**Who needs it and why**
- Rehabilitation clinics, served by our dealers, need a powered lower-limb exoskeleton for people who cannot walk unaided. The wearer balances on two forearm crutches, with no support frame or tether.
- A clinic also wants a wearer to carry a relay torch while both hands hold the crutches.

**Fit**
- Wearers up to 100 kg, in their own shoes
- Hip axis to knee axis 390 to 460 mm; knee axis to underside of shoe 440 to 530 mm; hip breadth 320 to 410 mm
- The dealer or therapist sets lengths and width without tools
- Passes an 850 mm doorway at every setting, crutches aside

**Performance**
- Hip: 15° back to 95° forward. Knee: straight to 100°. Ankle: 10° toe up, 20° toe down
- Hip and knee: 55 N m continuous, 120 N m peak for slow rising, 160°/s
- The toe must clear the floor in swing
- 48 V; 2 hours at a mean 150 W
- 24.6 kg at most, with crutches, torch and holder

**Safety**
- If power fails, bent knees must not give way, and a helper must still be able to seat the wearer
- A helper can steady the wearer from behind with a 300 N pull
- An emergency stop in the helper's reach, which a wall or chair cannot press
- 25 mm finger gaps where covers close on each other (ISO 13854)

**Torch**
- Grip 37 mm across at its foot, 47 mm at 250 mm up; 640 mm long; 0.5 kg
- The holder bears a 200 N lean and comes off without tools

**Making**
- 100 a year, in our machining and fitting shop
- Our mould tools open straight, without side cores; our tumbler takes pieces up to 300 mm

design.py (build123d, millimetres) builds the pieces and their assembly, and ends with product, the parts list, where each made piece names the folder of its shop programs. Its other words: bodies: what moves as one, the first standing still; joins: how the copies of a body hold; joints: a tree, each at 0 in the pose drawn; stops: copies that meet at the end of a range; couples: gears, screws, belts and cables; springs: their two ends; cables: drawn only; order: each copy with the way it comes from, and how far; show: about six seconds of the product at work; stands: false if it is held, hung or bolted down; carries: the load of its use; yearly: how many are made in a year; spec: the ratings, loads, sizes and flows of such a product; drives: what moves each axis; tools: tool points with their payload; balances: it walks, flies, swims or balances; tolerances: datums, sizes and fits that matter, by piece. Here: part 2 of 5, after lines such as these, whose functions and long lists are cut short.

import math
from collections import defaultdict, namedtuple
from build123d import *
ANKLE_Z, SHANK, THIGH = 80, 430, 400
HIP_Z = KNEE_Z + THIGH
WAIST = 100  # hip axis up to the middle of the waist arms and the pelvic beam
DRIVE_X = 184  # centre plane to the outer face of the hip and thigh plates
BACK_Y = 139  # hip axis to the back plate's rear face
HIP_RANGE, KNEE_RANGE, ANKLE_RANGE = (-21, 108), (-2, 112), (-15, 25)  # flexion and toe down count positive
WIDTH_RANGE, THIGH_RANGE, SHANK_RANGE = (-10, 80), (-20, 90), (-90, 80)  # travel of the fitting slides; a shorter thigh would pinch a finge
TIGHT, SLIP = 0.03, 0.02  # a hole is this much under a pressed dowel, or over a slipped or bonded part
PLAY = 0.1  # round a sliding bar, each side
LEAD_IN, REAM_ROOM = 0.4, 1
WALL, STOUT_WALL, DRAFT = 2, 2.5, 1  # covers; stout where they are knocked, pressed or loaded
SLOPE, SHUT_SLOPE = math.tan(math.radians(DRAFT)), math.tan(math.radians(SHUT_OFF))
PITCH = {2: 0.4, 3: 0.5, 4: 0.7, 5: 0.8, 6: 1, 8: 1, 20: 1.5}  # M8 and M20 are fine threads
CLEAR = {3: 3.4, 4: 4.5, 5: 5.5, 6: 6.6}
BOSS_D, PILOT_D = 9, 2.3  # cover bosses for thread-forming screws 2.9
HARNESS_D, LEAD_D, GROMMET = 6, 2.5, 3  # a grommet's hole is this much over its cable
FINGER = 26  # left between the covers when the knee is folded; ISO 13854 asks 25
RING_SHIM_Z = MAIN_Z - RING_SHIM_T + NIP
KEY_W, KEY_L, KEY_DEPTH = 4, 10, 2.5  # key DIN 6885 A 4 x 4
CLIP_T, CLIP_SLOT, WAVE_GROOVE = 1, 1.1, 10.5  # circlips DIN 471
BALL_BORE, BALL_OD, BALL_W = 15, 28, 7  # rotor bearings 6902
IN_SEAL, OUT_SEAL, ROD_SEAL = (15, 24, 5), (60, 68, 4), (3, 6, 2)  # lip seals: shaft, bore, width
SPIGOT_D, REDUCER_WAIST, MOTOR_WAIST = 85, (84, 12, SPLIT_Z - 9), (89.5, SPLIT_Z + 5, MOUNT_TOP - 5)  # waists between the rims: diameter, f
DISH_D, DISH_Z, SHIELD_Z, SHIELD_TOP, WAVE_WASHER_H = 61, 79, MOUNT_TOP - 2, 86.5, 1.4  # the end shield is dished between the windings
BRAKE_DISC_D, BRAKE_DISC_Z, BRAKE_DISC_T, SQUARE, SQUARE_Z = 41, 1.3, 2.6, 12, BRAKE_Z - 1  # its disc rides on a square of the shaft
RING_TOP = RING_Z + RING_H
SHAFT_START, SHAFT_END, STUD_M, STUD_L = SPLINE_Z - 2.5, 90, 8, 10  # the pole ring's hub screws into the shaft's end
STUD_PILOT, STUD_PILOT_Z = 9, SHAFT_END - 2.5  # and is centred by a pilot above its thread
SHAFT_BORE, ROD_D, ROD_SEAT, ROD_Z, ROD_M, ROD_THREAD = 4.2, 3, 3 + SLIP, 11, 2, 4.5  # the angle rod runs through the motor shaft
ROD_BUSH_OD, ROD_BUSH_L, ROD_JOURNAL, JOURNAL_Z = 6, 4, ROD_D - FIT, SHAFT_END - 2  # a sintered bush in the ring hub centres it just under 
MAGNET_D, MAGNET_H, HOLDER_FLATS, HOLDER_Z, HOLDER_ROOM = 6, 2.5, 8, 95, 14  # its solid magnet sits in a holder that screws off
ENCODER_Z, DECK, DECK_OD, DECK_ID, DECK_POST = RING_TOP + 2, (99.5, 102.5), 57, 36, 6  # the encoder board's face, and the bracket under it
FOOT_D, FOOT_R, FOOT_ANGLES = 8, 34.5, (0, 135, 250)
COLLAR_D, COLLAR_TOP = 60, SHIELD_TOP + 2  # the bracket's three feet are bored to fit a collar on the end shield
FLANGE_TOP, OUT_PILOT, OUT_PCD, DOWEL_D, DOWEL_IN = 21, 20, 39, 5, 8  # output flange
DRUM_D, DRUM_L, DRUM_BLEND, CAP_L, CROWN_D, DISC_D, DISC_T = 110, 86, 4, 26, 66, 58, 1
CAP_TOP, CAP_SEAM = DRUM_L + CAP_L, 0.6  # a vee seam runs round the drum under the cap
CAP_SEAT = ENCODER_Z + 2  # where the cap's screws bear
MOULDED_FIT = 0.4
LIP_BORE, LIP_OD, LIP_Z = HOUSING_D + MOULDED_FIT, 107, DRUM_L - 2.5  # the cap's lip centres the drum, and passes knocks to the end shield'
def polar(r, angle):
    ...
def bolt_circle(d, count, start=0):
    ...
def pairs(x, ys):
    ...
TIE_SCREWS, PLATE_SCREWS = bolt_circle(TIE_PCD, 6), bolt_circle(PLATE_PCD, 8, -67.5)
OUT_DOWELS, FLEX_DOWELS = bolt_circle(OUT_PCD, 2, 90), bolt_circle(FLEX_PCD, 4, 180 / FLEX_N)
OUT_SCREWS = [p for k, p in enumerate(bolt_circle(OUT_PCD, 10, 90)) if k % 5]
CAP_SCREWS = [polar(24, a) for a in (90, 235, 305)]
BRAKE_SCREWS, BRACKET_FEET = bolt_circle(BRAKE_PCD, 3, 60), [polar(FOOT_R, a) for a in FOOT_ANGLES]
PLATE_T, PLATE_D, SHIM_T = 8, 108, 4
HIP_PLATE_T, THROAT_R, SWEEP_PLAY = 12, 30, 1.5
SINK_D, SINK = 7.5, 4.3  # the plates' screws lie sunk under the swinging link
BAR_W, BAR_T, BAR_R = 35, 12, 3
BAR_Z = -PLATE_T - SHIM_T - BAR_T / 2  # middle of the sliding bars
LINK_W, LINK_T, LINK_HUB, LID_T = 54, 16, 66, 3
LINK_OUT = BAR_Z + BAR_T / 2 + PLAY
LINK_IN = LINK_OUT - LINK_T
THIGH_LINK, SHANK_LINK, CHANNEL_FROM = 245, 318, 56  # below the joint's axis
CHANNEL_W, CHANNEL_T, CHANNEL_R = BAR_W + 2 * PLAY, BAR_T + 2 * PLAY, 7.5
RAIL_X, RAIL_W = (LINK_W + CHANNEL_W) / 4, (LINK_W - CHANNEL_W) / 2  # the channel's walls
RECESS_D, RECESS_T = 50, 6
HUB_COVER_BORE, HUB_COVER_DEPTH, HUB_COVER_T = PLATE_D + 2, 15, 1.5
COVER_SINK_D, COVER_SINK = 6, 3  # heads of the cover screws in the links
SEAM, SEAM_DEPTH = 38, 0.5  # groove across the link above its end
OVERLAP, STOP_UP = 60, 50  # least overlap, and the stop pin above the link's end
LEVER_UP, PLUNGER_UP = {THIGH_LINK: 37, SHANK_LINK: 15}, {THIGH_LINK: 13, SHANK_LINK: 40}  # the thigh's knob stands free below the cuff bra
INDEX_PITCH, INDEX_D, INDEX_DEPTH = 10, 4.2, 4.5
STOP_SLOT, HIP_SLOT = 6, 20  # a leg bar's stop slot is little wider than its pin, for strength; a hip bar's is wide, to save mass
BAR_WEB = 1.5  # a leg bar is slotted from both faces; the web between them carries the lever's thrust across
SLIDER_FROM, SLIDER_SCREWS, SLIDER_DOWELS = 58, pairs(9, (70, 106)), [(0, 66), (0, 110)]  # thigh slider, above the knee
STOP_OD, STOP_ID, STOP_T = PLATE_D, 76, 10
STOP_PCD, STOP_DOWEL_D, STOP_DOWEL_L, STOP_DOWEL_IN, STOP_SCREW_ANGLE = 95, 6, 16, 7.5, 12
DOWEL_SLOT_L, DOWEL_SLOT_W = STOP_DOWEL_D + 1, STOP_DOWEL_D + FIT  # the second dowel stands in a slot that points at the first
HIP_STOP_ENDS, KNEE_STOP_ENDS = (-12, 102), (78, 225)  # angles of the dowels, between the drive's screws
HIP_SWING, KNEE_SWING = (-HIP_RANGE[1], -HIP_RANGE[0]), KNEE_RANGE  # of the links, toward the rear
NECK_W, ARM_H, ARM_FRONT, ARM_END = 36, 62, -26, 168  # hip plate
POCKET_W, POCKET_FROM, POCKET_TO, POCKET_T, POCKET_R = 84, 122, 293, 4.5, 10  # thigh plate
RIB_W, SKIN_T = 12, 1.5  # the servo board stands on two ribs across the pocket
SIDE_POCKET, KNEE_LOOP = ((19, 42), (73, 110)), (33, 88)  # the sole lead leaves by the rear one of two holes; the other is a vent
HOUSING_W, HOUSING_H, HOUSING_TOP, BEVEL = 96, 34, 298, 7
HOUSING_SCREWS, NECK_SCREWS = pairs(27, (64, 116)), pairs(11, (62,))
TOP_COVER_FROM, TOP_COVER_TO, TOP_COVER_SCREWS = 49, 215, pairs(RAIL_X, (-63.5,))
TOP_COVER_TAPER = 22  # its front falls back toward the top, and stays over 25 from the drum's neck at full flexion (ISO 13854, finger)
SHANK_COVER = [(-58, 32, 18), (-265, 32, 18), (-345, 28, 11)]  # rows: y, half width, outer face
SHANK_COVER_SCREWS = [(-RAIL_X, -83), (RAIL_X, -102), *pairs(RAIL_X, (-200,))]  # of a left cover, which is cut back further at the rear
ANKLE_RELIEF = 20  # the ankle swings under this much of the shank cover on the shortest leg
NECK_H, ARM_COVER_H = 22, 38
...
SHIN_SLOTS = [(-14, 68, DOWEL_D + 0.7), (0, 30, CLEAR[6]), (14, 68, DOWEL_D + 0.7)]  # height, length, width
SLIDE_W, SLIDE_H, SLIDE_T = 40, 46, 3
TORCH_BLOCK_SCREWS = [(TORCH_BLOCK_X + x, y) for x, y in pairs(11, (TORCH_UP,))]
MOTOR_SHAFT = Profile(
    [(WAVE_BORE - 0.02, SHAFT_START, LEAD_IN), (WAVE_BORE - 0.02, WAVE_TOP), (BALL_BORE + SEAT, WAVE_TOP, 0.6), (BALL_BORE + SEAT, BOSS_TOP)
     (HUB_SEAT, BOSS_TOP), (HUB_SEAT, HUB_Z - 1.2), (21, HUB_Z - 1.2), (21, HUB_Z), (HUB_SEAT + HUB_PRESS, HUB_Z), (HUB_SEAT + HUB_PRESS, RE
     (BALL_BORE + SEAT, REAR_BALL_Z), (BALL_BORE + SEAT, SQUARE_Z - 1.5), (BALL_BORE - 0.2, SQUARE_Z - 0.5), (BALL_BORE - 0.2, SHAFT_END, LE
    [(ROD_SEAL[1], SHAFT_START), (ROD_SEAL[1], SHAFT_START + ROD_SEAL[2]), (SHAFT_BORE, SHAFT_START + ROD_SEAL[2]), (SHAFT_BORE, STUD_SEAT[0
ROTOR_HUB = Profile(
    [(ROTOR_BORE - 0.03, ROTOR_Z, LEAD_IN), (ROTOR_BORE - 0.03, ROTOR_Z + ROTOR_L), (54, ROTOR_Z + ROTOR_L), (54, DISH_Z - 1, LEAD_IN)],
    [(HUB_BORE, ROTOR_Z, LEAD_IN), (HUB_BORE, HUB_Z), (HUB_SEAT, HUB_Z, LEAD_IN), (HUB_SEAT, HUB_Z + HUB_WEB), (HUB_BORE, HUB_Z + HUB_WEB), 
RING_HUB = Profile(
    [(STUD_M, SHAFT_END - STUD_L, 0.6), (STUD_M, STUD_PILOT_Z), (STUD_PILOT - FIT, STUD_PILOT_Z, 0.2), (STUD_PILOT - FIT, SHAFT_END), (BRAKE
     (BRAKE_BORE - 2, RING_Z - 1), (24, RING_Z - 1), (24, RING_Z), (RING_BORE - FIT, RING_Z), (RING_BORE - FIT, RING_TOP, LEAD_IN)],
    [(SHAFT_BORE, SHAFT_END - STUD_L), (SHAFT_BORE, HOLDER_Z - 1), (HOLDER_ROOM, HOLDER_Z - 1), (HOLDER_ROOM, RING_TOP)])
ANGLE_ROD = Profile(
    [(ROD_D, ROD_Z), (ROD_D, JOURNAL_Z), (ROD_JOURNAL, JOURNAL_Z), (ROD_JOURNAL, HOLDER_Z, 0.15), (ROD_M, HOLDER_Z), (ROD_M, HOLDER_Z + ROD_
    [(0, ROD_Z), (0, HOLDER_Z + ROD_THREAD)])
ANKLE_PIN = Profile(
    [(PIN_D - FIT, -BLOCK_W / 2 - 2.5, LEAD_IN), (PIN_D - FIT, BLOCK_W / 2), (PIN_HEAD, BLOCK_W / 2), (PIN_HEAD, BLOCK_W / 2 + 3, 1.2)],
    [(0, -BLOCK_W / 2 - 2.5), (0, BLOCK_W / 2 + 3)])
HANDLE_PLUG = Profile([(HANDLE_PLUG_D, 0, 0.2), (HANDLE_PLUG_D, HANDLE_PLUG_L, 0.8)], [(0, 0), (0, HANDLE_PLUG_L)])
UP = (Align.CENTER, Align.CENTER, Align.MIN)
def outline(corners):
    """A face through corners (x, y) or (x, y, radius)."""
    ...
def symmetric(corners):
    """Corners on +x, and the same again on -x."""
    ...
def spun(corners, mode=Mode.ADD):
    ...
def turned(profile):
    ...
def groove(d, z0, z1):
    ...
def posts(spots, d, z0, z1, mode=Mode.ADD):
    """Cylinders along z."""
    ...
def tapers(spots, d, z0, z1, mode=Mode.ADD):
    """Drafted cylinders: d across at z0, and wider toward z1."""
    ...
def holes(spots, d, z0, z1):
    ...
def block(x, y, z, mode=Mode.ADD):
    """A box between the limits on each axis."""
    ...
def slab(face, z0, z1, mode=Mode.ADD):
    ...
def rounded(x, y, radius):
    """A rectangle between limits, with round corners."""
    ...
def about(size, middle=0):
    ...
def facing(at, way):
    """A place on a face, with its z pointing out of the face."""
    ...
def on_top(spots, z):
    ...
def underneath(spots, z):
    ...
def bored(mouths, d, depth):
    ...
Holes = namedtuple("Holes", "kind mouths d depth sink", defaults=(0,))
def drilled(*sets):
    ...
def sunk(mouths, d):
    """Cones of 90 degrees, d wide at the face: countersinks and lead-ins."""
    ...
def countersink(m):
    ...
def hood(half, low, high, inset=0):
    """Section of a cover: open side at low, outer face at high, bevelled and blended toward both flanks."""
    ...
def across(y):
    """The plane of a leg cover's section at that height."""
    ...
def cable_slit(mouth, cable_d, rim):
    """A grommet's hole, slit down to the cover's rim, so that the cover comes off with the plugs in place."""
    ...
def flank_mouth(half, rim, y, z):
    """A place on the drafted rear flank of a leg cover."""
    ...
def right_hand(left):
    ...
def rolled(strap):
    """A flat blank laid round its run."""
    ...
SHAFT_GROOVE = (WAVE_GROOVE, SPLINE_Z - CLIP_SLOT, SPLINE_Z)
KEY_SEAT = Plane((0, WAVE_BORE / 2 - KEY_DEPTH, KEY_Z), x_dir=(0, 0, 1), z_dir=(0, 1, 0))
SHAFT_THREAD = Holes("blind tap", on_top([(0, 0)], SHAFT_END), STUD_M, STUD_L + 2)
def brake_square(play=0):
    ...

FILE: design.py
def make_motor_shaft():
    with BuildPart() as shaft:
        turned(MOTOR_SHAFT)
        groove(*SHAFT_GROOVE)
        with BuildSketch(KEY_SEAT):
            SlotOverall(KEY_L, KEY_W)
        extrude(amount=KEY_W, mode=Mode.SUBTRACT)
        slab(brake_square(BALL_BORE) - brake_square(), SQUARE_Z, SHAFT_END, Mode.SUBTRACT)
        drilled(SHAFT_THREAD)
    return shaft.part


def make_rotor_hub():
    with BuildPart() as hub:
        turned(ROTOR_HUB)
    return hub.part


ROD_RELIEF, STUD_RELIEF = (1.5, HOLDER_Z, HOLDER_Z + 1.1), (6.6, STUD_PILOT_Z - 1.6, STUD_PILOT_Z)
ROD_BUSH_SEAT = Holes("blind ream", on_top([(0, 0)], SHAFT_END + ROD_BUSH_L), ROD_BUSH_OD, ROD_BUSH_L)
SPANNER_HOLES = Holes("blind", on_top(bolt_circle(18, 2), RING_TOP), 2, 2.5)
HOLDER_HOLES = [Holes("flat", on_top([(0, 0)], RING_TOP), MAGNET_D + 0.05, MAGNET_H), Holes("tap", on_top([(0, 0)], RING_TOP - MAGNET_H), ROD_M, RING_TOP - MAGNET_H - HOLDER_Z)]


def make_angle_rod():
    with BuildPart() as rod:
        turned(ANGLE_ROD)
        groove(*ROD_RELIEF)
    return rod.part


def make_ring_hub():
    with BuildPart() as hub:
        turned(RING_HUB)
        groove(*STUD_RELIEF)
        drilled(SPANNER_HOLES, ROD_BUSH_SEAT)
    return hub.part


def make_magnet_holder():
    with BuildPart() as holder:
        with BuildSketch(Plane.XY.offset(HOLDER_Z)):
            RegularPolygon(HOLDER_FLATS / 2, 6, major_radius=False)
        extrude(amount=RING_TOP - HOLDER_Z)
        drilled(*HOLDER_HOLES)
    return holder.part


DECK_POSTS = ENCODER_BOARD.holes + CAP_SCREWS
BRACKET_HOLES = [Holes("drill", on_top(BRACKET_FEET, DECK[1]), CLEAR[3], DECK[1] - SHIELD_TOP),
                 Holes("ream", underneath(ENCODER_BOARD.pins, DECK[0]), BOARD_PIN - TIGHT, DECK[1] - DECK[0]),
                 Holes("tap", on_top(DECK_POSTS, ENCODER_Z), 3, ENCODER_Z - DECK[0])]


def deck_outline():
    with BuildSketch() as sketch:
        Circle(DECK_OD / 2)
        with Locations(*[Rot(0, 0, angle) for angle in FOOT_ANGLES]):
            SlotCenterPoint((FOOT_R / 2, 0), (FOOT_R, 0), FOOT_D)
        fillet([v for v in sketch.vertices() if math.hypot(v.X, v.Y) < COLLAR_D / 2], 6)
    return sketch.face()


def plug_notch():
    return rounded((12, 36), (7, 31), 4)


def make_encoder_bracket():
    """It bridges the brake and holds the encoder board on the motor's axis. The cap's screws only pull on it."""
    with BuildPart() as bracket:
        slab(deck_outline(), SHIELD_TOP, DECK[1])
        holes([(0, 0)], COLLAR_D, SHIELD_TOP, DECK[0])
        holes([(0, 0)], DECK_ID, *DECK)
        slab(plug_notch(), *DECK, Mode.SUBTRACT)
        posts(DECK_POSTS, DECK_POST, DECK[1], ENCODER_Z)
        drilled(*BRACKET_HOLES)
    return bracket.part


def stop_outline(swing):
    """What is left of a ring where the link never comes."""
    with BuildSketch() as sketch:
        Circle(STOP_OD / 2)
        Circle(STOP_ID / 2, mode=Mode.SUBTRACT)
        with Locations(*[Rot(0, 0, swing[0] + (swing[1] - swing[0]) * k / 4) for k in range(5)]):
            Rectangle(LINK_W, STOP_OD, align=(Align.CENTER, Align.MAX), mode=Mode.SUBTRACT)
        fillet(sketch.vertices(), 1.5)
    return sketch.face()


def stop_fixings(ends):
    """A stop's two dowels and its two screws."""
    return [[polar(STOP_PCD / 2, a) for a in (ends[0] + inward, ends[1] - inward)] for inward in (0, STOP_SCREW_ANGLE)]


def stop_holes(ends):
    dowels, screws = stop_fixings(ends)
    return Holes("ream", on_top(dowels[:1], STOP_T / 2), STOP_DOWEL_D + SLIP, STOP_T), Holes("drill", on_top(screws, STOP_T / 2), CLEAR[5], STOP_T)


def dowel_slot(ends):
    with BuildSketch() as sketch:
        with Locations(polar(STOP_PCD / 2, ends[1])):
            SlotOverall(DOWEL_SLOT_L, DOWEL_SLOT_W, rotation=sum(ends) / 2 + 90)
    return sketch.face()


def joint_stop(swing, ends):
    with BuildPart() as stop:
        slab(stop_outline(swing), *about(STOP_T))
        drilled(*stop_holes(ends))
        slab(dowel_slot(ends), *about(STOP_T), Mode.SUBTRACT)
    return stop.part


def make_hip_stop():
    return joint_stop(HIP_SWING, HIP_STOP_ENDS)


def make_knee_stop():
    return joint_stop(KNEE_SWING, KNEE_STOP_ENDS)


def hub_cup(grown):
    """From the rim at z = 0 to the floor that lies on the link."""
    with BuildPart() as form:
        tapers([(0, 0)], HUB_COVER_BORE + 2 * grown, HUB_COVER_DEPTH + grown, 0)
        fillet(form.edges().group_by(Axis.Z)[-1], 1 + grown)
    return form.part


def rim_notch(x, wide, high):
    """A notch in a moulding's wall, which widens toward the rim at z = 0."""
    return Pos(x, 0) * outline(symmetric([(wide / 2 + SHUT_SLOPE * high, 0), (wide / 2, high)]))


LINK_NOTCH = (0, LINK_W + MOULDED_FIT, HUB_COVER_DEPTH)


def make_hub_cover():
    """A cup that turns with the link, and shuts fingers and clothing out of the gaps between link and stop."""
    with BuildPart() as cover:
        add(hub_cup(HUB_COVER_T))
        add(hub_cup(0), mode=Mode.SUBTRACT)
        extrude(across(0) * rim_notch(*LINK_NOTCH), amount=HUB_COVER_BORE, mode=Mode.SUBTRACT)
        Hole(CLEAR[4] / 2)
    return cover.part


def dome(d, rim, inset, mode):
    knee, top = DRUM_L + CAP_L / 2 - 0.4 * inset, CAP_TOP - inset
    spun([(0, rim), (d / 2, rim), (d / 2 - SLOPE * (knee - rim), knee, 12 - inset), (CROWN_D / 2 - inset / 4, top, 10 - inset), (0, top)], mode)


def cap_form():
    """The cap's outside, with its lip, the wells for its screws and the recess for the disc."""
    with BuildPart() as form:
        dome(DRUM_D, DRUM_L, 0, Mode.ADD)
        tapers([(0, 0)], LIP_OD, LIP_Z, DRUM_L)
        tapers(CAP_SCREWS, 6.2, CAP_SEAT, CAP_TOP, Mode.SUBTRACT)
        holes([(0, 0)], DISC_D + 0.6, CAP_TOP - DISC_T, CAP_TOP)
    return form.part


def make_end_cap():
    with BuildPart() as cap:
        add(cap_form())
        dome(LIP_BORE, LIP_Z, STOUT_WALL, Mode.SUBTRACT)
        tapers(CAP_SCREWS, BOSS_D, ENCODER_Z, CAP_TOP - DISC_T)
        add(cap_form(), mode=Mode.INTERSECT)
        holes(CAP_SCREWS, CLEAR[3], ENCODER_Z, CAP_SEAT)
    return cap.part


def make_cap_disc():
    """It hides the cap's screws."""
    with BuildPart() as disc:
        Cylinder(DISC_D / 2, DISC_T, align=UP)
    return disc.part


# ================================================================ links and plates
def link_outline(length):
    with BuildSketch() as sketch:
        Circle(LINK_HUB / 2)
        Rectangle(LINK_W, length, align=(Align.CENTER, Align.MAX))
        fillet(sketch.vertices().filter_by_position(Axis.Y, -LINK_HUB / 2, -1), 20)
        fillet(sketch.vertices().group_by(Axis.Y)[0], 2)
    return sketch.face()


def channel_outline(length):
    """It runs out through the link's end."""
    return rounded(about(CHANNEL_W), (-length - 2 * CHANNEL_R, -CHANNEL_FROM), CHANNEL_R)


def lid_screws(length):
    return pairs(RAIL_X, (-92, 75 - length, 25 - length, 5 - length))


def link_holes(length, cover_screws):
    """Of a left link; the lever and the plunger enter its rear wall."""
    return [Holes("drill", on_top(OUT_SCREWS, LINK_OUT), CLEAR[5], LINK_T - RECESS_T), Holes("ream", on_top(OUT_DOWELS, LINK_OUT), DOWEL_D + SLIP, LINK_T - RECESS_T),
            Holes("blind tap", on_top(lid_screws(length), LINK_OUT), 3, 8), Holes("ream", underneath([(0, STOP_UP - length)], LINK_IN), DOWEL_D - TIGHT, LINK_T - CHANNEL_T),
            Holes("drill", on_top(cover_screws, LINK_OUT), CLEAR[3], LINK_T), Holes("flat", underneath(cover_screws, LINK_IN), COVER_SINK_D, COVER_SINK),
            *(Holes("tap", [facing((LINK_W / 2, up - length, BAR_Z), (1, 0, 0))], m, RAIL_W) for up, m in ((LEVER_UP[length], 6), (PLUNGER_UP[length], 8)))]


THIGH_LINK_HOLES = [*link_holes(THIGH_LINK, TOP_COVER_SCREWS), Holes("blind tap", underneath(UPPER_SCREWS, LINK_IN), 5, 11.5)]
SHIN_THREADS = Holes("blind tap", on_top(SHIN_RAIL_SCREWS, LINK_OUT), 5, 10.5)
SHANK_LINK_HOLES = [*link_holes(SHANK_LINK, SHANK_COVER_SCREWS),
                    Holes("tap", [facing((-LINK_W / 2, y - SHIN_DOWN, POST_X - DRIVE_X), (-1, 0, 0)) for y in POST_SCREWS], 4, RAIL_W)]


def sleeve_link(length, hole_sets):
    with BuildPart() as link:
        slab(link_outline(length), LINK_IN, LINK_OUT)
        slab(channel_outline(length), LINK_OUT - CHANNEL_T, LINK_OUT, Mode.SUBTRACT)
        holes([(0, 0)], RECESS_D, LINK_IN, LINK_IN + RECESS_T)
        Hole(OUT_PILOT / 2)
        sunk([Pos(0, 0, LINK_OUT)], OUT_PILOT + 2 * LEAD_IN)
        drilled(*hole_sets)
        with Locations((0, SEAM - length, LINK_IN)):
            Box(LINK_W, SEAM_DEPTH * math.sqrt(2), SEAM_DEPTH * math.sqrt(2), rotation=(45, 0, 0), mode=Mode.SUBTRACT)
    return link.part


def make_left_thigh_link():
    return sleeve_link(THIGH_LINK, THIGH_LINK_HOLES)


def make_right_thigh_link():
    return right_hand(make_left_thigh_link())


def make_left_shank_link():
    return sleeve_link(SHANK_LINK, [*SHANK_LINK_HOLES, SHIN_THREADS])


def make_right_shank_link():
    return right_hand(make_left_shank_link())


def lid_outline(length):
    with BuildSketch() as sketch:
        add(rounded(about(LINK_W), (-length, -CHANNEL_FROM), 2))
        add(rounded(about(26), (OVERLAP + 20 - length, -100), 12), mode=Mode.SUBTRACT)
        if length == SHANK_LINK:
            with Locations(*SHIN_RAIL_SCREWS):
                Circle(CLEAR[5] / 2, mode=Mode.SUBTRACT)
    return sketch.face()


def lid_holes(length):
    return Holes("drill", on_top(lid_screws(length), LID_T), CLEAR[3], LID_T, countersink(3))


def link_lid(length, cover_screws):
    with BuildPart() as lid:
        slab(lid_outline(length), 0, LID_T)
        holes(cover_screws, CLEAR[3], 0, LID_T)
        drilled(lid_holes(length))
    return lid.part


def make_thigh_lid():
    return link_lid(THIGH_LINK, TOP_COVER_SCREWS)


def make_shank_lid():
    return link_lid(SHANK_LINK, both_hands(SHANK_COVER_SCREWS))


# A bar along y: its section and ends, where the stop pin and the plunger stand as set, its travel, and the width and the web of its stop slot.
Bar = namedtuple("Bar", "w t start end stop plunger travel slot web", defaults=(0,))


def leg_bar(start, limb, link, travel):
    link_end = limb - link
    return Bar(BAR_W, BAR_T, start, link_end + travel[1] + OVERLAP, link_end + STOP_UP, link_end + PLUNGER_UP[link], travel, STOP_SLOT, BAR_WEB)


THIGH_BAR = leg_bar(SLIDER_FROM, THIGH, THIGH_LINK, THIGH_RANGE)
SHANK_BAR = leg_bar(-TAIL - FACET, SHANK, SHANK_LINK, SHANK_RANGE)
HIP_BAR = Bar(HIP_BAR_W, HIP_BAR_T, -HIP_BAR_TO, -HIP_BAR_FROM, -BEAM_STOP_X, -BEAM_PLUNGER_X, WIDTH_RANGE, HIP_SLOT)


def stop_slot(bar):
    with BuildSketch() as sketch:
        with Locations((0, bar.stop + sum(bar.travel) / 2)):
            SlotOverall(bar.travel[1] - bar.travel[0] + DOWEL_D, bar.slot, rotation=90)
    return sketch.face()


def index_holes(bar):
    steps = range(bar.travel[0], bar.travel[1] + 1, INDEX_PITCH)
    return Holes("blind", [facing((bar.w / 2, bar.plunger + step, 0), (1, 0, 0)) for step in steps], INDEX_D, INDEX_DEPTH)


def sliding_bar(bar):
    with BuildPart() as piece:
        with BuildSketch(across(bar.end)):
            RectangleRounded(bar.w, bar.t, BAR_R)
        extrude(amount=bar.end - bar.start)
        slab(stop_slot(bar), bar.web / 2, bar.t / 2, Mode.SUBTRACT)
        slab(stop_slot(bar), -bar.t / 2, -bar.web / 2, Mode.SUBTRACT)
        drilled(index_holes(bar))
    return piece.part


THIGH_SLIDER_HOLES = [Holes(kind, on_top(spots, BAR_T / 2), d, BAR_T)
                      for kind, spots, d in (("tap", SLIDER_SCREWS, 6), ("tap", LOWER_SCREWS, 5), ("ream", SLIDER_DOWELS, DOWEL_D - TIGHT))]


def make_thigh_slider():
    with BuildPart() as slider:
        add(sliding_bar(THIGH_BAR))
        drilled(*THIGH_SLIDER_HOLES)
    return slider.part


def shim_outline():
    return rounded(about(BAR_W), (SLIDER_FROM, SLIDER_FROM + 60), 3)


def make_slider_shim():
    with BuildPart() as shim:
        slab(shim_outline(), 0, SHIM_T)
        holes(SLIDER_SCREWS, CLEAR[6], 0, SHIM_T)
        holes(SLIDER_DOWELS, CLEAR[5], 0, SHIM_T)
    return shim.part


def eye_outline():
    """The lower end of the shank bar. The spring bears on the tail's straight front; its rear flank widens toward the eye."""
    half, tip, edge = TAIL_W / 2, -TAIL - FACET, BAR_W / 2 + 0.5
    rear, front = (half - FACET * math.tan(math.radians(abs(a))) for a in ANKLE_RANGE)
    return outline([*symmetric([(edge, -2), (edge, BAR_W)]), (-half, -13, 12), (-half, -TAIL), (-front, tip, 1), (rear, tip, 1), (half, -TAIL)])


EYE_SEAT = Holes("ream", on_top([(0, 0)], BAR_T / 2), BUSH_OD, BAR_T)

def make_shank_bar():
    with BuildPart() as bar:
        add(sliding_bar(SHANK_BAR))
        slab(rounded(about(2 * BAR_W), (SHANK_BAR.start - 2, 0), 0) - eye_outline(), *about(BAR_T), Mode.SUBTRACT)
        drilled(EYE_SEAT)
    return bar.part


HIP_SLIDER_HOLES = Holes("blind tap", [facing((x, HIP_BAR.start, 0), (0, -1, 0)) for x in HIP_BAR_SCREWS], 6, 19)


def make_hip_slider():
    with BuildPart() as slider:
        add(sliding_bar(HIP_BAR))
        drilled(HIP_SLIDER_HOLES)
    return slider.part


def drive_seat():
    """The recess for a drive's spigot, and the bore for its seal."""
    holes([(0, 0)], SPIGOT_D, RING_SHIM_Z, 0)
    holes([(0, 0)], OUT_SEAL[1], -PLATE_T, 0)
    spun([(0, 0), (SPIGOT_D / 2 + LEAD_IN, 0), (SPIGOT_D / 2, -LEAD_IN), (0, -LEAD_IN)], Mode.SUBTRACT)
    sunk(underneath([(0, 0)], -PLATE_T), OUT_SEAL[1] + 2 * LEAD_IN)


def thigh_plate_outline():
    with BuildSketch() as sketch:
        Circle(PLATE_D / 2)
        add(rounded(about(HOUSING_W - 2), (0, HOUSING_TOP), 4))
    return sketch.face()


def thigh_pockets():
    """Each with its top and its floor: the board's pocket, the bays between its ribs, and one each side of the slider's screws."""
    ribs = sorted({y for _, y in KNEE_BOARD_SCREWS})
    ends = [POCKET_FROM, *(edge for y in ribs for edge in about(RIB_W, y)), POCKET_TO]
    (near, far), ys = SIDE_POCKET
    return [(rounded(about(POCKET_W), (POCKET_FROM, POCKET_TO), POCKET_R), 0, -POCKET_T),
            *((rounded(about(POCKET_W), bay, POCKET_R), -POCKET_T, SKIN_T - PLATE_T) for bay in zip(ends[::2], ends[1::2])),
            *((rounded(xs, ys, POCKET_R), 0, STOUT_WALL - PLATE_T) for xs in ((near, far), (-far, -near)))]


KNEE_BOARD_SCREWS = [(y, KNEE_BOARD_Y + x) for x, y in SERVO_BOARD.holes]
HIP_BOARD_SCREWS = [(HIP_BOARD_AT[0] + x, HIP_BOARD_AT[1] + y) for x, y in SERVO_BOARD.holes]
HIP_PLATE_SCREWS = [(HIP_BAR_Y, WAIST + y) for y in HIP_BAR_SCREWS]


def plate_holes(t, stop_dowels, stop_screws, *more):
    through = (("drill", PLATE_SCREWS, CLEAR[4]), ("ream", stop_dowels, STOP_DOWEL_D - TIGHT), ("tap", stop_screws, 5), *more)
    return [*(Holes(kind, on_top(spots, 0), d, t) for kind, spots, d in through), Holes("flat", underneath(PLATE_SCREWS, -t), SINK_D, SINK + t - PLATE_T)]


def both_hands(spots):
    return sorted({(round(side * x, 6) + 0, y) for x, y in spots for side in (-1, 1)})


THIGH_PLATE_HOLES = plate_holes(PLATE_T, *map(both_hands, stop_fixings(KNEE_STOP_ENDS)), ("drill", SLIDER_SCREWS, CLEAR[6]), ("ream", SLIDER_DOWELS, DOWEL_D + SLIP),
                                ("drill", HOUSING_SCREWS, CLEAR[3]), ("tap", KNEE_BOARD_SCREWS, 3), ("drill", pairs(KNEE_LOOP[0], KNEE_LOOP[1:]), LEAD_D + GROMMET))
HIP_PLATE_HOLES = [*plate_holes(HIP_PLATE_T, *stop_fixings(HIP_STOP_ENDS), ("drill", HIP_PLATE_SCREWS, CLEAR[6]), ("drill", NECK_SCREWS, CLEAR[3]),
                                ("tap", ARM_COVER_SCREWS + HIP_BOARD_SCREWS, 3)),
                   Holes("drill", underneath(TORCH_BLOCK_SCREWS, -HIP_PLATE_T), CLEAR[6], HIP_PLATE_T, countersink(6))]


def make_thigh_plate():
    with BuildPart() as plate:
        slab(thigh_plate_outline(), -PLATE_T, 0)
        drive_seat()
        for face, top, floor in thigh_pockets():
            slab(face, floor, top, Mode.SUBTRACT)
        drilled(*THIGH_PLATE_HOLES)
    return plate.part


def hip_plate_outline():
    """Drive seat, neck and waist arm. Behind the neck, one arc runs from the seat into the arm."""
    low, high = about(ARM_H, WAIST)
    throat = math.sqrt((PLATE_D / 2 + THROAT_R) ** 2 - (low - THROAT_R) ** 2), low - THROAT_R
    with BuildSketch() as sketch:
        add(outline([(-NECK_W / 2, 0), (0, 0), throat, (throat[0], low), (ARM_END, low, 6), (ARM_END, high, 6), (ARM_FRONT, high, 10), (ARM_FRONT, low + 12, 10), (-NECK_W / 2, low, 10)]))
        with Locations(throat):
            Circle(THROAT_R, mode=Mode.SUBTRACT)
        Circle(PLATE_D / 2)
        fillet(sketch.vertices().sort_by_distance((-NECK_W / 2, PLATE_D / 2, 0))[0], 8)
    return sketch.face()


def link_sweep(inset=0):
    """Three corners of the wedge that the thigh link sweeps: beyond the plate, near the axis, and beyond the plate again."""
    half, reach, (front, rear) = LINK_W / 2 + SWEEP_PLAY - inset, PLATE_D / 2 + 9, HIP_SWING
    corners = [Vector(-half, -reach).rotate(Axis.Z, front), Vector(0, half / polar(1, (rear - front) / 2)[1]).rotate(Axis.Z, (front + rear) / 2),
               Vector(half, -reach).rotate(Axis.Z, rear)]
    return [(p.X, p.Y) for p in corners]


def slider_socket():
    return rounded(about(HIP_BAR_T + PLAY, HIP_BAR_Y), about(HIP_BAR_W + PLAY, WAIST), BAR_R)


def make_left_hip_plate():
    with BuildPart() as plate:
        slab(hip_plate_outline(), -HIP_PLATE_T, 0)
        slab(outline([*link_sweep(), (-PLATE_D, -PLATE_D)]), -HIP_PLATE_T, -PLATE_T, Mode.SUBTRACT)
        holes([(0, 0)], STOP_ID, -HIP_PLATE_T, -PLATE_T)
        drive_seat()
        slab(slider_socket(), -HIP_PLATE_T, HIP_BAR_SUNK - HIP_PLATE_T, Mode.SUBTRACT)
        drilled(*HIP_PLATE_HOLES)
    return plate.part


def make_right_hip_plate():
    return right_hand(make_left_hip_plate())


# ================================================================ leg covers
def drum_form(half, high, length, inset=0):
    """A drum, and the cover that leads up from it."""
    with BuildPart() as form:
        tapers([(0, 0)], DRUM_D - 2 * inset, DRUM_L, 0)
        extrude(across(length) * hood(half, 0, high, inset), amount=length)
        if not inset:
            on_drum = lambda p: abs(math.hypot(p.X, p.Y) - DRUM_D / 2 - SLOPE * (DRUM_L - p.Z)) < 0.01
            fillet([e for e in form.edges() if on_drum(e @ 0.3) and on_drum(e @ 0.7) and (e @ 0.5).Y > 1 and 1 < (e @ 0.5).Z < high + 1], DRUM_BLEND)
            tapers([(0, 0)], LIP_OD + MOULDED_FIT, LIP_Z - MOULDED_FIT, DRUM_L, Mode.SUBTRACT)  # rebate for the cap's lip
            spun([(DRUM_D / 2 - CAP_SEAM, DRUM_L), (DRUM_D / 2 + CAP_SEAM, DRUM_L), (DRUM_D / 2 + CAP_SEAM, DRUM_L - 2 * CAP_SEAM)], Mode.SUBTRACT)
        split(bisect_by=Plane((0, length, 0), z_dir=(0, 1, SHUT_SLOPE)), keep=Keep.BOTTOM)
    return form.part


KNEE_DRUM, HIP_DRUM = (HOUSING_W / 2, HOUSING_H, HOUSING_TOP), (NECK_W / 2 + 1, NECK_H, WAIST - ARM_H / 2)
TOP_COVER_RIM, TOP_COVER_STEP = 0.5, WALL + 0.5
HIP_MOUTH = flank_mouth(HOUSING_W / 2 - TOP_COVER_STEP, TOP_COVER_RIM, *HIP_LOOP)
CALF_MOUTH = flank_mouth(SHANK_COVER[0][1], LINK_OUT + LID_T, *CALF_LOOP)
ARM_COVER_RIM = -HIP_PLATE_T
ARM_MOUTH = facing((ARM_LOOP[0], WAIST - ARM_COVER[-1][1] + SLOPE * (ARM_LOOP[1] - ARM_COVER_RIM), ARM_LOOP[1]), (0, -1, 0))


def drum_shell(sizes, screws):
    with BuildPart() as shell:
        add(drum_form(*sizes))
        add(drum_form(*sizes, WALL), mode=Mode.SUBTRACT)
        tapers(screws, 6, 0, sizes[1])
        add(drum_form(*sizes), mode=Mode.INTERSECT)
        tapers(screws, PILOT_D - 0.2, 10, 0, Mode.SUBTRACT)
    return shell.part


def make_thigh_housing():
    """The knee drum and the long thigh cover, in one; the same moulding on both legs."""
    return drum_shell(KNEE_DRUM, HOUSING_SCREWS)


def top_form(inset):
    rows = [(-TOP_COVER_FROM - inset, TOP_COVER_TAPER), (HOUSING_TOP - THIGH, 0), (-TOP_COVER_TO - inset, 0)]
    with BuildPart() as form:
        loft([across(y) * Pos(less / 2, 0) * hood((HOUSING_W - less) / 2, TOP_COVER_RIM, HOUSING_H, TOP_COVER_STEP + inset) for y, less in rows], ruled=True)
        holes([(0, 0)], DRUM_D + 5 + 2 * inset, 0, HOUSING_H)
    return form.part


def make_left_top_cover():
    """It hangs on the thigh link and slides into the thigh housing."""
    with BuildPart() as room:
        add(top_form(WALL))
        holes(TOP_COVER_SCREWS, BOSS_D, 0, HOUSING_H)
    with BuildPart() as cover:
        add(top_form(0))
        add(room.part, mode=Mode.SUBTRACT)
        posts(TOP_COVER_SCREWS, BOSS_D, LINK_OUT + LID_T, TOP_COVER_RIM)
        holes(TOP_COVER_SCREWS, PILOT_D, LINK_OUT + LID_T, 3)
        cable_slit(HIP_MOUTH, HARNESS_D, TOP_COVER_RIM)
    return cover.part


def make_right_top_cover():
    return right_hand(make_left_top_cover())


def shank_form(inset):
    """The shank cover's body; its top is cut back where the thigh comes as the knee folds."""
    low, ends = LINK_OUT + LID_T - inset, (-inset, 0, inset)
    with BuildPart() as form:
        loft([across(y + end) * hood(half, low, high, inset) for (y, half, high), end in zip(SHANK_COVER, ends)], ruled=True)
        with Locations(Rot(0, 0, -KNEE_RANGE[1])):
            Box(HOUSING_W + 2 * (FINGER + inset), THIGH, DRUM_L, mode=Mode.SUBTRACT)
    return form.part


def make_left_shank_cover():
    low, high, end = LINK_OUT + LID_T, SHANK_COVER[0][2], SHANK_COVER[-1]
    with BuildPart() as room:
        add(shank_form(WALL))
        holes(SHANK_COVER_SCREWS, BOSS_D, LINK_IN, high)
    with BuildPart() as cover:
        add(shank_form(0))
        add(room.part, mode=Mode.SUBTRACT)
        block(about(HOUSING_W), (end[0], end[0] + ANKLE_RELIEF), (low, -1), Mode.SUBTRACT)
        block((-HOUSING_W, 0), about(POST_H + 1, -SHIN_DOWN), (low, low + SHIN_T + 3.5), Mode.SUBTRACT)  # the shin bracket and its screws' heads pass here
        holes(SHANK_COVER_SCREWS, PILOT_D, low, 3)
        cable_slit(CALF_MOUTH, LEAD_D, low)
    return cover.part


def make_right_shank_cover():
    return right_hand(make_left_shank_cover())


def make_hip_drum():
    """The drum and the neck that leads up to the waist arm."""
    return drum_shell(HIP_DRUM, NECK_SCREWS)


def arm_form(inset):
    ends = [inset, inset / 2] + [0] * (len(ARM_COVER) - 4) + [-inset / 2, -inset]
    with BuildPart() as form:
        loft([Plane.YZ.offset(x + end) * Pos(WAIST, 0) * hood(half, ARM_COVER_RIM - inset, high, inset) for (x, half, high), end in zip(ARM_COVER, ends)], ruled=True)
    return form.part


def arm_cover():
    with BuildPart() as cover:
        add(arm_form(0))
        add(arm_form(WALL), mode=Mode.SUBTRACT)
        extrude(across(WAIST - ARM_H / 2 + 2) * hood(NECK_W / 2 + 1, ARM_COVER_RIM - 2, NECK_H, -0.5), amount=10, mode=Mode.SUBTRACT)
        block((0, PLATE_D / 2 + THROAT_R), (0, WAIST), (ARM_COVER_RIM, 0.5), Mode.SUBTRACT)  # the plate's throat passes here
        posts(ARM_COVER_SCREWS, BOSS_D - 2, 0, ARM_COVER_SEAT)
        for at, roof in zip(ARM_COVER_SCREWS, (ARM_COVER_H - 1.5, ARM_COVER_H - 3.5)):
            posts([at], BOSS_D, ARM_COVER_SEAT - 4, roof)
        holes(ARM_COVER_SCREWS, CLEAR[3], 0, ARM_COVER_H)
        holes(ARM_COVER_SCREWS, COVER_SINK_D, ARM_COVER_SEAT, ARM_COVER_H)
        cable_slit(ARM_MOUTH, HARNESS_D, ARM_COVER_RIM)
    return cover.part


def make_left_arm_cover():
    with BuildPart() as cover:
        add(arm_cover())
        slab(torch_block_outline(0.5), 0, ARM_COVER_H, Mode.SUBTRACT)
    return cover.part


def make_right_arm_cover():
    return right_hand(arm_cover())


# ================================================================ ankle and foot
def ankle_block_outline():
    foot, under = TRAY_Z - ANKLE_Z, -2 * SPRING_ARM - FORK_FLOOR
    front, rear = BLOCK_SCREWS[1] + 7, BLOCK_SCREWS[2] - 7  # the arch between its feet
    return outline([(BLOCK_TOE, foot, 1), (front, foot, 1), (front, foot + 9, 6), (rear, foot + 9, 6), (rear, foot, 1),
                    (BLOCK_HEEL, foot, 1), (BLOCK_HEEL, -5, 10), (12, 15, 13), (-12, 15, 13), (-38, FORK_FLOOR, 6),
                    (BLOCK_NOSE, FORK_FLOOR, 1), (BLOCK_NOSE, under, 1), (BLOCK_TOE, under, 6)])


def ankle_window():
    return rounded(WINDOW, WINDOW_Y, 5.5)


SPRING_MOUTH = [facing((BLOCK_NOSE, -SPRING_ARM, 0), (-1, 0, 0))]
ANKLE_BLOCK_HOLES = [Holes("ream", on_top([(0, 0)], BLOCK_W / 2), BUSH_OD, BLOCK_W), Holes("drill", SPRING_MOUTH, PLUG_M - PITCH[PLUG_M], WINDOW[0] - BLOCK_NOSE),
                     Holes("blind tap", SPRING_MOUTH, PLUG_M, PLUG_L + 3), Holes("blind tap", [facing((x, TRAY_Z - ANKLE_Z, 0), (0, -1, 0)) for x in BLOCK_SCREWS], 5, 12)]


def make_ankle_block():
    with BuildPart() as fork:
        slab(ankle_block_outline(), *about(BLOCK_W))
        block((BLOCK_NOSE, BLOCK_HEEL), (FORK_FLOOR, 20), about(FORK_W), Mode.SUBTRACT)
        block((0, BLOCK_HEEL), (FORK_REAR_FLOOR, 0), about(FORK_W), Mode.SUBTRACT)
        slab(ankle_window(), *about(BLOCK_W), Mode.SUBTRACT)
        drilled(*ANKLE_BLOCK_HOLES)
    return fork.part


ANKLE_GROOVE = (PIN_GROOVE, -BLOCK_W / 2 - CLIP_SLOT, -BLOCK_W / 2)


def make_ankle_pin():
    with BuildPart() as pin:
        turned(ANKLE_PIN)
        groove(*ANKLE_GROOVE)
    return pin.part


def tube(od, bore, length):
    with BuildPart() as piece:
        Cylinder(od / 2, length, align=UP)
        Hole(bore / 2)
    return piece.part


def make_ankle_spring():
    return tube(SPRING_OD, SPRING_OD - 2 * SPRING_WIRE, SPRING_L)


def foot_corners(inset=0):
    """One side of the foot, from toe to heel."""
    heel, ball = HEEL_HALF - inset, BALL_HALF - inset
    return [(ball, TOE_Y + inset, 42 - inset), (ball, -95, 60), (heel, -40, 60), (heel, HEEL_Y - inset, 40 - inset)]


def foot_plate_outline():
    """The foot, and the lug on its outer edge for the ankle, which runs out toward the ball."""
    edge, back = LUG_X + BLOCK_W / 2 + 1, BLOCK_HEEL + 3
    toe, _, _, *round_the_heel = symmetric(foot_corners())
    return outline([toe, (BALL_HALF, -125, 60), (edge, BLOCK_TOE - 12, 30), (edge, back, 3), (HEEL_HALF, back, 8), *round_the_heel])


def foot_plate_blank():
    """The windows save weight where the plate is least bent, and leave a wide rail from the ankle to the ball."""
    heel, ball = SENSOR_YS
    rear, front, toes = heel - SENSOR_W / 2, ball + SENSOR_W / 2, ball - SENSOR_W / 2 - 6
    with BuildSketch() as sketch:
        add(foot_plate_outline())
        add(outline([(0, front, 30), (32, -66, 50), (32, rear, 15), (8 - HEEL_HALF, rear, 12), (8 - HEEL_HALF, -40, 60), (5 - BALL_HALF, front, 8)]), mode=Mode.SUBTRACT)
        add(outline(symmetric([(42, TOE_Y + 8, 23), (42, toes, 9)])), mode=Mode.SUBTRACT)
    return sketch.face()


def foot_pockets():
    """From below, each with its floor: under the two sensors, and the groove in which their lead leaves."""
    heel, ball = SENSOR_YS
    half, floor = SENSOR_W / 2, FOOT_PLATE_T - SEAT_T
    return [(rounded((-SENSOR_ROOM / 2, 24), (heel - half - 18, heel + half + 8), 16), floor), (rounded((8 - BALL_HALF, 40), (ball - half, ball + half - 6), 16), floor),
            (rounded((0, BALL_HALF), about(WIRE_SLOT[0], WIRE_Y), 3.4), WIRE_SLOT[1])]


FOOT_PLATE_HOLES = [Holes("tap", underneath(TRAY_SCREWS, 0), 3, FOOT_PLATE_T),
                    Holes("drill", underneath([(LUG_X, y) for y in BLOCK_SCREWS], 0), CLEAR[5], FOOT_PLATE_T, countersink(5))]


def make_left_foot_plate():
    with BuildPart() as plate:
        slab(foot_plate_blank(), 0, FOOT_PLATE_T)
        for face, floor in foot_pockets():
            slab(face, 0, floor, Mode.SUBTRACT)
        drilled(*FOOT_PLATE_HOLES)
    return plate.part


def make_right_foot_plate():
    return right_hand(make_left_foot_plate())


def make_sole():
    with BuildPart() as sole:
        slab(foot_plate_outline(), *about(SOLE_T))
    return sole.part


def sensor_square(width, y=0):
    return rounded(about(width), about(width, y), 5 + (width - PAD_W) / 2)


def make_sensor_pad():
    with BuildPart() as pad:
        slab(sensor_square(PAD_W), 0, PAD_T)
    return pad.part


def loop_rivets(y, z, slope):
    return [(y + dy, z + dz) for dy, dz in bolt_circle(EYE_PITCH, 2, 90 - slope)]


def tray_skyline():
    """All that lies under the rim: a low lip, which rises to a heel cup and to two wings for the toe loop, and ends ahead of these."""
    toe, front, rear = TOE_ROOT[0], TOE_Y - 40, HEEL_Y + 40
    side_view = outline([(front, 0), (rear, 0), (rear, 41), (30, 68, 30), (-14, 68, 14), (-42, 12, 20), (toe + 45, 12, 12),
                         (toe + 26, 32, 8), (toe - 26, 32, 8), (toe - 43, TRAY_T), (front, TRAY_T)])
    with BuildPart() as form:
        extrude(Plane.YZ * side_view, amount=2 * BALL_HALF, both=True)
    return form.part


def tray_form(inset):
    with BuildPart() as form:
        loft([Pos(0, 0, z) * outline(symmetric(foot_corners(inset - SLOPE * z))) for z in (inset, 70)], ruled=True)
        if inset:
            fillet(form.edges().group_by(Axis.Z)[0], TRAY_ROOT_R)
    return form.part


def tray_moulding():
    with BuildPart() as tray:
        add(tray_form(0))
        add(tray_form(TRAY_T), mode=Mode.SUBTRACT)
        add(tray_skyline(), mode=Mode.INTERSECT)
        for y in SENSOR_YS:
            slab(sensor_square(SENSOR_ROOM, y), 0, SENSOR_DEPTH, Mode.SUBTRACT)
            slab(sensor_square(PAD_W + 2 * PAD_PLAY, y), 0, TRAY_T, Mode.SUBTRACT)
        holes(TRAY_SCREWS, CLEAR[3], 0, TRAY_T)
        sunk(on_top(TRAY_SCREWS, TRAY_T), countersink(3))
    return tray.part


def tray_mouths(root, half, way):
    return [facing((way * (half + SLOPE * (z - TRAY_Z)), y, z - TRAY_Z), (way, 0, -SLOPE)) for y, z in loop_rivets(*root)]


TRAY_RIVET_HOLES = [Holes("drill", tray_mouths(ANKLE_ROOT, HEEL_HALF, way) + tray_mouths(TOE_ROOT, BALL_HALF, way), RIVET_HOLE, TRAY_T + 0.5) for way in (1, -1)]


def make_foot_tray():
    with BuildPart() as tray:
        add(tray_moulding())
        drilled(*TRAY_RIVET_HOLES)
    return tray.part


# ================================================================ pelvis and back unit
def beam_mouths(x):
    return [facing((side * x, -BEAM_H / 2, HIP_BAR_Y - BACK_Y), (0, -1, 0)) for side in (-1, 1)]


BEAM_HOLES = [Holes("blind tap", underneath(BEAM_SCREWS, 0), 5, 14), Holes("tap", underneath(WAIST_COVER_SCREWS, BEAM_SLOT_T), 3, BEAM_T - BEAM_SLOT_T),
              Holes("ream", underneath(pairs(BEAM_STOP_X, (0,)), BEAM_SLOT_T), DOWEL_D - TIGHT, BEAM_T - BEAM_SLOT_T),
              *(Holes("tap", beam_mouths(x), m, (BEAM_H - BEAM_SLOT_H) / 2) for x, m in ((BEAM_LEVER_X, 6), (BEAM_PLUNGER_X, 8)))]


def beam_window():
    return rounded(*map(about, BEAM_WINDOW), 10)


def make_pelvic_beam():
    with BuildPart() as beam:
        Box(BEAM_L, BEAM_H, BEAM_T, align=UP)
        Box(BEAM_L, BEAM_SLOT_H, BEAM_SLOT_T, align=UP, mode=Mode.SUBTRACT)
        slab(beam_window(), 0, BEAM_T, Mode.SUBTRACT)
        drilled(*BEAM_HOLES)
    return beam.part


def board_screws(board, at):
    return [(at[0] + x, at[1] + y) for x, y in board.holes]


BACK_THREADS = [Holes("tap", on_top(CASE_SCREWS + BATTERY_TRAY_SCREWS + board_screws(POWER_BOARD, POWER_BOARD_AT) + board_screws(COMPUTER, COMPUTER_AT), 0), 3, BACK_T),
                Holes("tap", on_top([(x, z + TRUNK_Z - HIP_Z - WAIST) for x, z, _ in TRUNK_SCREWS], 0), 5, BACK_T)]


def back_plate_blank():
    """It closes the beam and carries everything on the back."""
    low, high = HANDLE_YS
    with BuildSketch() as sketch:
        add(outline(symmetric([(BEAM_L / 2, -BEAM_H / 2 - 3, 2), (BEAM_L / 2, BEAM_H / 2 + 3, 4), (BACK_HALF, 55, 10), (BACK_HALF, low + 12, 10), (CASE_HALF + 2, low + 40, 20),
                               (CASE_HALF + 2, high - 40, 20), (BACK_HALF, high - 12, 10), (BACK_HALF, high + 14, 10), (CASE_HALF, BACK_TOP, 20)])))
        add(outline(symmetric([(35, BATTERY_Y, 15), (35, 216, 10), (64, 216, 10), (64, BACK_TOP - 14, 10)])), mode=Mode.SUBTRACT)
        add(rounded(about(90), about(BEAM_WINDOW[1]), 15), mode=Mode.SUBTRACT)
        for spots, d in ((BEAM_SCREWS, CLEAR[5]), (pairs(HANDLE_X, HANDLE_YS), CLEAR[6])):
            with Locations(*spots):
                Circle(d / 2, mode=Mode.SUBTRACT)
    return sketch.face()


def make_back_plate():
    with BuildPart() as plate:
        slab(back_plate_blank(), -BACK_T, 0)
        drilled(*BACK_THREADS)
    return plate.part


HANDLE_SPAN = HANDLE_YS[1] - HANDLE_YS[0]
HANDLE_THREAD = Holes("blind tap", underneath([(0, 0)], 0), 6, 15)


def make_handle():
    """The helper steadies the wearer by it, and the pair guards the stop button and the rocker switch."""
    half = HANDLE_SPAN / 2
    with BuildPart() as handle:
        with BuildLine():
            FilletPolyline((0, -half, 0), (0, -half, HANDLE_OUT), (0, half, HANDLE_OUT), (0, half, 0), radius=HANDLE_R)
        with BuildSketch():
            with Locations((0, -half)):
                Circle(HANDLE_D / 2)
                Circle(HANDLE_D / 2 - HANDLE_WALL, mode=Mode.SUBTRACT)
        sweep()
    return handle.part


def make_handle_plug():
    with BuildPart() as plug:
        turned(HANDLE_PLUG)
        drilled(HANDLE_THREAD)
    return plug.part


def make_waist_cover():
    """It continues the white arms across the back and hides the harnesses."""
    half, start = BEAM_H / 2 + WALL + 0.7, Plane.YZ.offset(-BEAM_L / 2)
    with BuildPart() as cover:
        extrude(start * hood(half, 0, WAIST_COVER_T), amount=BEAM_L)
        extrude(start * hood(half, 0, WAIST_COVER_T, WALL), amount=BEAM_L, mode=Mode.SUBTRACT)
        for side in (-1, 1):  # room for lever and plunger
            block((side * (BEAM_PLUNGER_X - 14), side * BEAM_L), (-half, -BEAM_H / 2), (0, BEAM_T - 2), Mode.SUBTRACT)
        for y, top in ((0, WAIST_COVER_T - 4), (HARNESS_LIP, WAIST_COVER_T)):
            block(about(HARNESS_WAY, POWER_BOARD_AT[0]), (y, half), (BEAM_T + 3, top), Mode.SUBTRACT)
        posts(WAIST_COVER_SCREWS, BOSS_D + 2, BEAM_T, WAIST_COVER_T - 1)
        holes(WAIST_COVER_SCREWS, CLEAR[3], BEAM_T, WAIST_COVER_T)
        holes(WAIST_COVER_SCREWS, 6.5, WAIST_COVER_SEAT, WAIST_COVER_T)
    return cover.part


def case_form(inset):
    with BuildPart() as form:
        extrude(rounded(about(2 * (CASE_HALF - inset)), (CASE_FROM + inset, CASE_TO - inset), 22 - inset), amount=CASE_T - inset, taper=CASE_DRAFT)
        fillet(form.edges().group_by(Axis.Z)[-1], 16 - inset)
    return form.part


CASE_NOTCHES = {CASE_TO: (0, BATTERY_W + 1, BATTERY_Z + BATTERY_T + 0.5), CASE_FROM: (POWER_BOARD_AT[0], HARNESS_WAY, WAIST_COVER_T - 2)}  # battery; harnesses


def screw_well():
    """The battery screw's collar lies sunk in it."""
    with BuildPart() as well:
        tapers([(0, BATTERY_SCREW_Y)], 13, BATTERY_SCREW_SEAT, CASE_T + 1)
    return well.part


def make_back_case():
    with BuildPart() as case:
        add(case_form(0))
        for x, y in CASE_SCREWS:
            slab(rounded(about(22, x - math.copysign(5, x)), about(14, y), 5), 0, EAR_T)
        add(case_form(STOUT_WALL), mode=Mode.SUBTRACT)
        rim = CASE_T + STOP_COLLAR_H  # the collar keeps a chair back off the stop button
        tapers([STOP_BUTTON_AT], STOP_COLLAR_D + 2 * (WALL + SLOPE * STOP_COLLAR_H), rim, CASE_T - 1)
        tapers([STOP_BUTTON_AT], STOP_COLLAR_D, CASE_T, rim, Mode.SUBTRACT)
        holes(CASE_SCREWS, CLEAR[3], 0, EAR_T)
        for y, notch in CASE_NOTCHES.items():
            extrude(across(y) * rim_notch(*notch), amount=14, both=True, mode=Mode.SUBTRACT)
        for x, y in pairs(42, (63, 69, 185, 193, 201, 209, 217)):  # vents: in below, out above
            slab(rounded(about(48, x), about(3, y), 1.4), BATTERY_T, CASE_T, Mode.SUBTRACT)
        tapers([(0, BATTERY_SCREW_Y)], 11.5, BATTERY_Z + BATTERY_T, BATTERY_SCREW_SEAT)
        tapers([(0, BATTERY_SCREW_Y)], 17, BATTERY_SCREW_SEAT - STOUT_WALL, CASE_T - 1)
        add(screw_well(), mode=Mode.SUBTRACT)
        tapers([(0, BATTERY_SCREW_Y)], CLEAR[6], CASE_T, BATTERY_T, Mode.SUBTRACT)
        for at, d in ((STOP_BUTTON_AT, 22.3), (JACK_AT, 8.2)):  # the stop button's hole is to IEC 60947-5-1
            holes([at], d, BATTERY_T, CASE_T)
        block(about(19.2, ROCKER_AT[0]), about(12.9, ROCKER_AT[1]), (BATTERY_T, CASE_T), Mode.SUBTRACT)
    return case.part


DOCK_PLACE = Pos(0, BATTERY_Y, BATTERY_Z + BATTERY_T / 2)
DOCK_SCREWS = [facing((x, DOCK_T - DOCK_SUNK, 0), (0, 1, 0)) for x in about(2 * DOCK_SCREW_X)]

def make_battery_tray():
    deep, floor, middle, boss = BATTERY_Z + BATTERY_T + 0.5, BATTERY_Y - 5, DOCK_PLACE.position.Z, BATTERY_Y - DOCK_SUNK - 9
    with BuildPart() as tray:
        block(about(BATTERY_W + 1 + 2 * STOUT_WALL), (floor, BATTERY_Y + BATTERY_TRAY_H), (0, deep + STOUT_WALL))
        for x, y in BATTERY_TRAY_SCREWS:
            slab(rounded(about(14, x - math.copysign(2, x)), about(14, y), 3), 0, 4)
        holes(BATTERY_TRAY_SCREWS, CLEAR[3], 0, 4)
        block(about(BATTERY_W + 1), (BATTERY_Y, CASE_TO), (BATTERY_Z - 0.5, deep), Mode.SUBTRACT)
        block(about(BATTERY_W - 20), (BATTERY_Y, CASE_TO), (0, BATTERY_Z), Mode.SUBTRACT)  # two rails are left
        slab(rounded(about(BATTERY_W - 30), (BATTERY_Y + 20, CASE_TO + 20), 15), deep, deep + STOUT_WALL, Mode.SUBTRACT)
        block((BATTERY_W / 2 - BATTERY_RIB[0], BATTERY_W / 2 + 1), (floor, BATTERY_Y + BATTERY_TRAY_H), about(BATTERY_RIB[1], BATTERY_Z + BATTERY_RIB_Z))
        block(about(DOCK_FLANGE[0] + 8), (boss, BATTERY_Y), about(DOCK_FLANGE[1] + 8, middle))
        for (wide, high), low in ((DOCK_BODY, boss), (DOCK_FLANGE, BATTERY_Y - DOCK_SUNK)):
            block(about(wide + 0.6), (low, BATTERY_Y), about(high + 0.6, middle), Mode.SUBTRACT)
        bored([DOCK_PLACE * screw for screw in DOCK_SCREWS], PILOT_D, 12)
    return tray.part


def bare_board(board):
    with BuildPart() as piece:
        slab(rounded(about(board.length), about(board.width), BOARD_R), 0, BOARD_T)
        holes(board.holes, BOARD_HOLE, 0, BOARD_T)
        if board.pins:
            holes(board.pins, BOARD_PIN_HOLE, 0, BOARD_T)
        for name, x, y, angle in board.sockets.values():
            if SOCKETS[name].pegs:
                bored([Pos(x, y) * Rot(0, 0, angle) * peg for peg in on_top(SOCKETS[name].pegs, BOARD_T)], SOCKETS[name].peg_d, BOARD_T)
    return piece.part


def make_encoder_board():
    return bare_board(ENCODER_BOARD)


def make_servo_board():
    return bare_board(SERVO_BOARD)


def make_power_board():
    return bare_board(POWER_BOARD)


# ================================================================ cuffs, belts and their brackets
def bracket_holes(half, rear, screws):
    ys = sorted({rear + x + shift for x, _ in screws for shift in (-CUFF_SHIFT, 0, CUFF_SHIFT)})
    return Holes("drill", [facing((half + BAND_T + CUFF_GAP + BRACKET_T, y, 0), (1, 0, 0)) for y in ys], CLEAR[5], BRACKET_T)


UPPER_BRACKET_HOLES, LOWER_BRACKET_HOLES = bracket_holes(UPPER_HALF, UPPER_REAR, UPPER_SCREWS), bracket_holes(LOWER_HALF, LOWER_REAR, LOWER_SCREWS)


def drilled_bracket(strap, screw_holes):
    with BuildPart() as bracket:
        add(rolled(strap))
        drilled(screw_holes)
    return bracket.part


def make_upper_bracket():
    return drilled_bracket(UPPER_BRACKET, UPPER_BRACKET_HOLES)


def make_lower_bracket():
    return drilled_bracket(LOWER_BRACKET, LOWER_BRACKET_HOLES)


def paddle(corners):
    """A face from its corners on +y, and the same again on -y."""
    return outline([*corners, *((x, -y, r) for x, y, r in corners[::-1])])


def shin_slots():
    with BuildSketch() as sketch:
        for y, length, width in SHIN_SLOTS:
            with Locations((0, y)):
                SlotOverall(length, width)
    return sketch.sketch


SHIN_LEG_SCREWS = [(SHIN_SCREW_Y, z) for z in SHIN_SCREWS] + pairs(RAIL_X, (0,))
SHIN_LEG_HOLES = Holes("drill", [facing((SHIN_REACH + SHIN_T, y - SHIN_FACE, z), (1, 0, 0)) for y, z in SHIN_LEG_SCREWS], CLEAR[5], SHIN_T)


def shin_waist():
    """The upper edge of the bracket's bend as it lies flat: one arc, with no corner to crack from."""
    length = math.pi / 2 * (SHIN_R + SHIN_T / 2)
    return Edge.make_three_point_arc(*((length * k / 2, half) for k, half in enumerate(SHIN_WAIST)))


def make_shin_bracket():
    middle, centre = SHIN_R + SHIN_T / 2, Pos(SHIN_REACH - SHIN_R, SHIN_R)

    def section(along, thick, high):
        return centre * Rot(0, 0, math.degrees(along / middle) - 90) * (Plane.XZ * rounded(about(thick, middle), about(high), 0))

    with BuildPart() as bracket:
        revolve(section(0, SHIN_T, POST_H + 2), centre.z_axis, 90)
        loft([section(p.X, 2 * SHIN_T, 2 * p.Y) for p in shin_waist().positions([k / 8 for k in range(9)])], mode=Mode.INTERSECT)
        extrude(Plane.XZ * paddle(SHIN_BLADE), amount=SHIN_T)
        extrude(Plane.YZ.offset(SHIN_REACH) * Pos(-SHIN_FACE, 0) * paddle(SHIN_LEG), amount=SHIN_T)
        extrude(Plane.XZ * shin_slots(), amount=SHIN_T, mode=Mode.SUBTRACT)
        drilled(SHIN_LEG_HOLES)
    return bracket.part


SLIDE_PINS = [(0, y) for y, *_ in SHIN_SLOTS if y]
SLIDE_PIN_HOLES = Holes("ream", on_top(SLIDE_PINS, SLIDE_T), DOWEL_D - TIGHT, SLIDE_T)


def slide_outline():
    return rounded(about(SLIDE_W), about(SLIDE_H), 3)


def make_shin_slide():
    with BuildPart() as slide:
        slab(slide_outline(), 0, SLIDE_T)
        Hole(CLEAR[6] / 2)
        drilled(SLIDE_PIN_HOLES)
    return slide.part


SHIN_POST_HOLES = [Holes("drill", [facing((-LINK_W / 2 - POST_L, y, 0), (-1, 0, 0)) for y in POST_SCREWS], CLEAR[4], POST_L),
                   Holes("tap", on_top([(SHIN_SCREW_Y, y) for y in SHIN_SCREWS], POST_W / 2), 5, POST_W)]
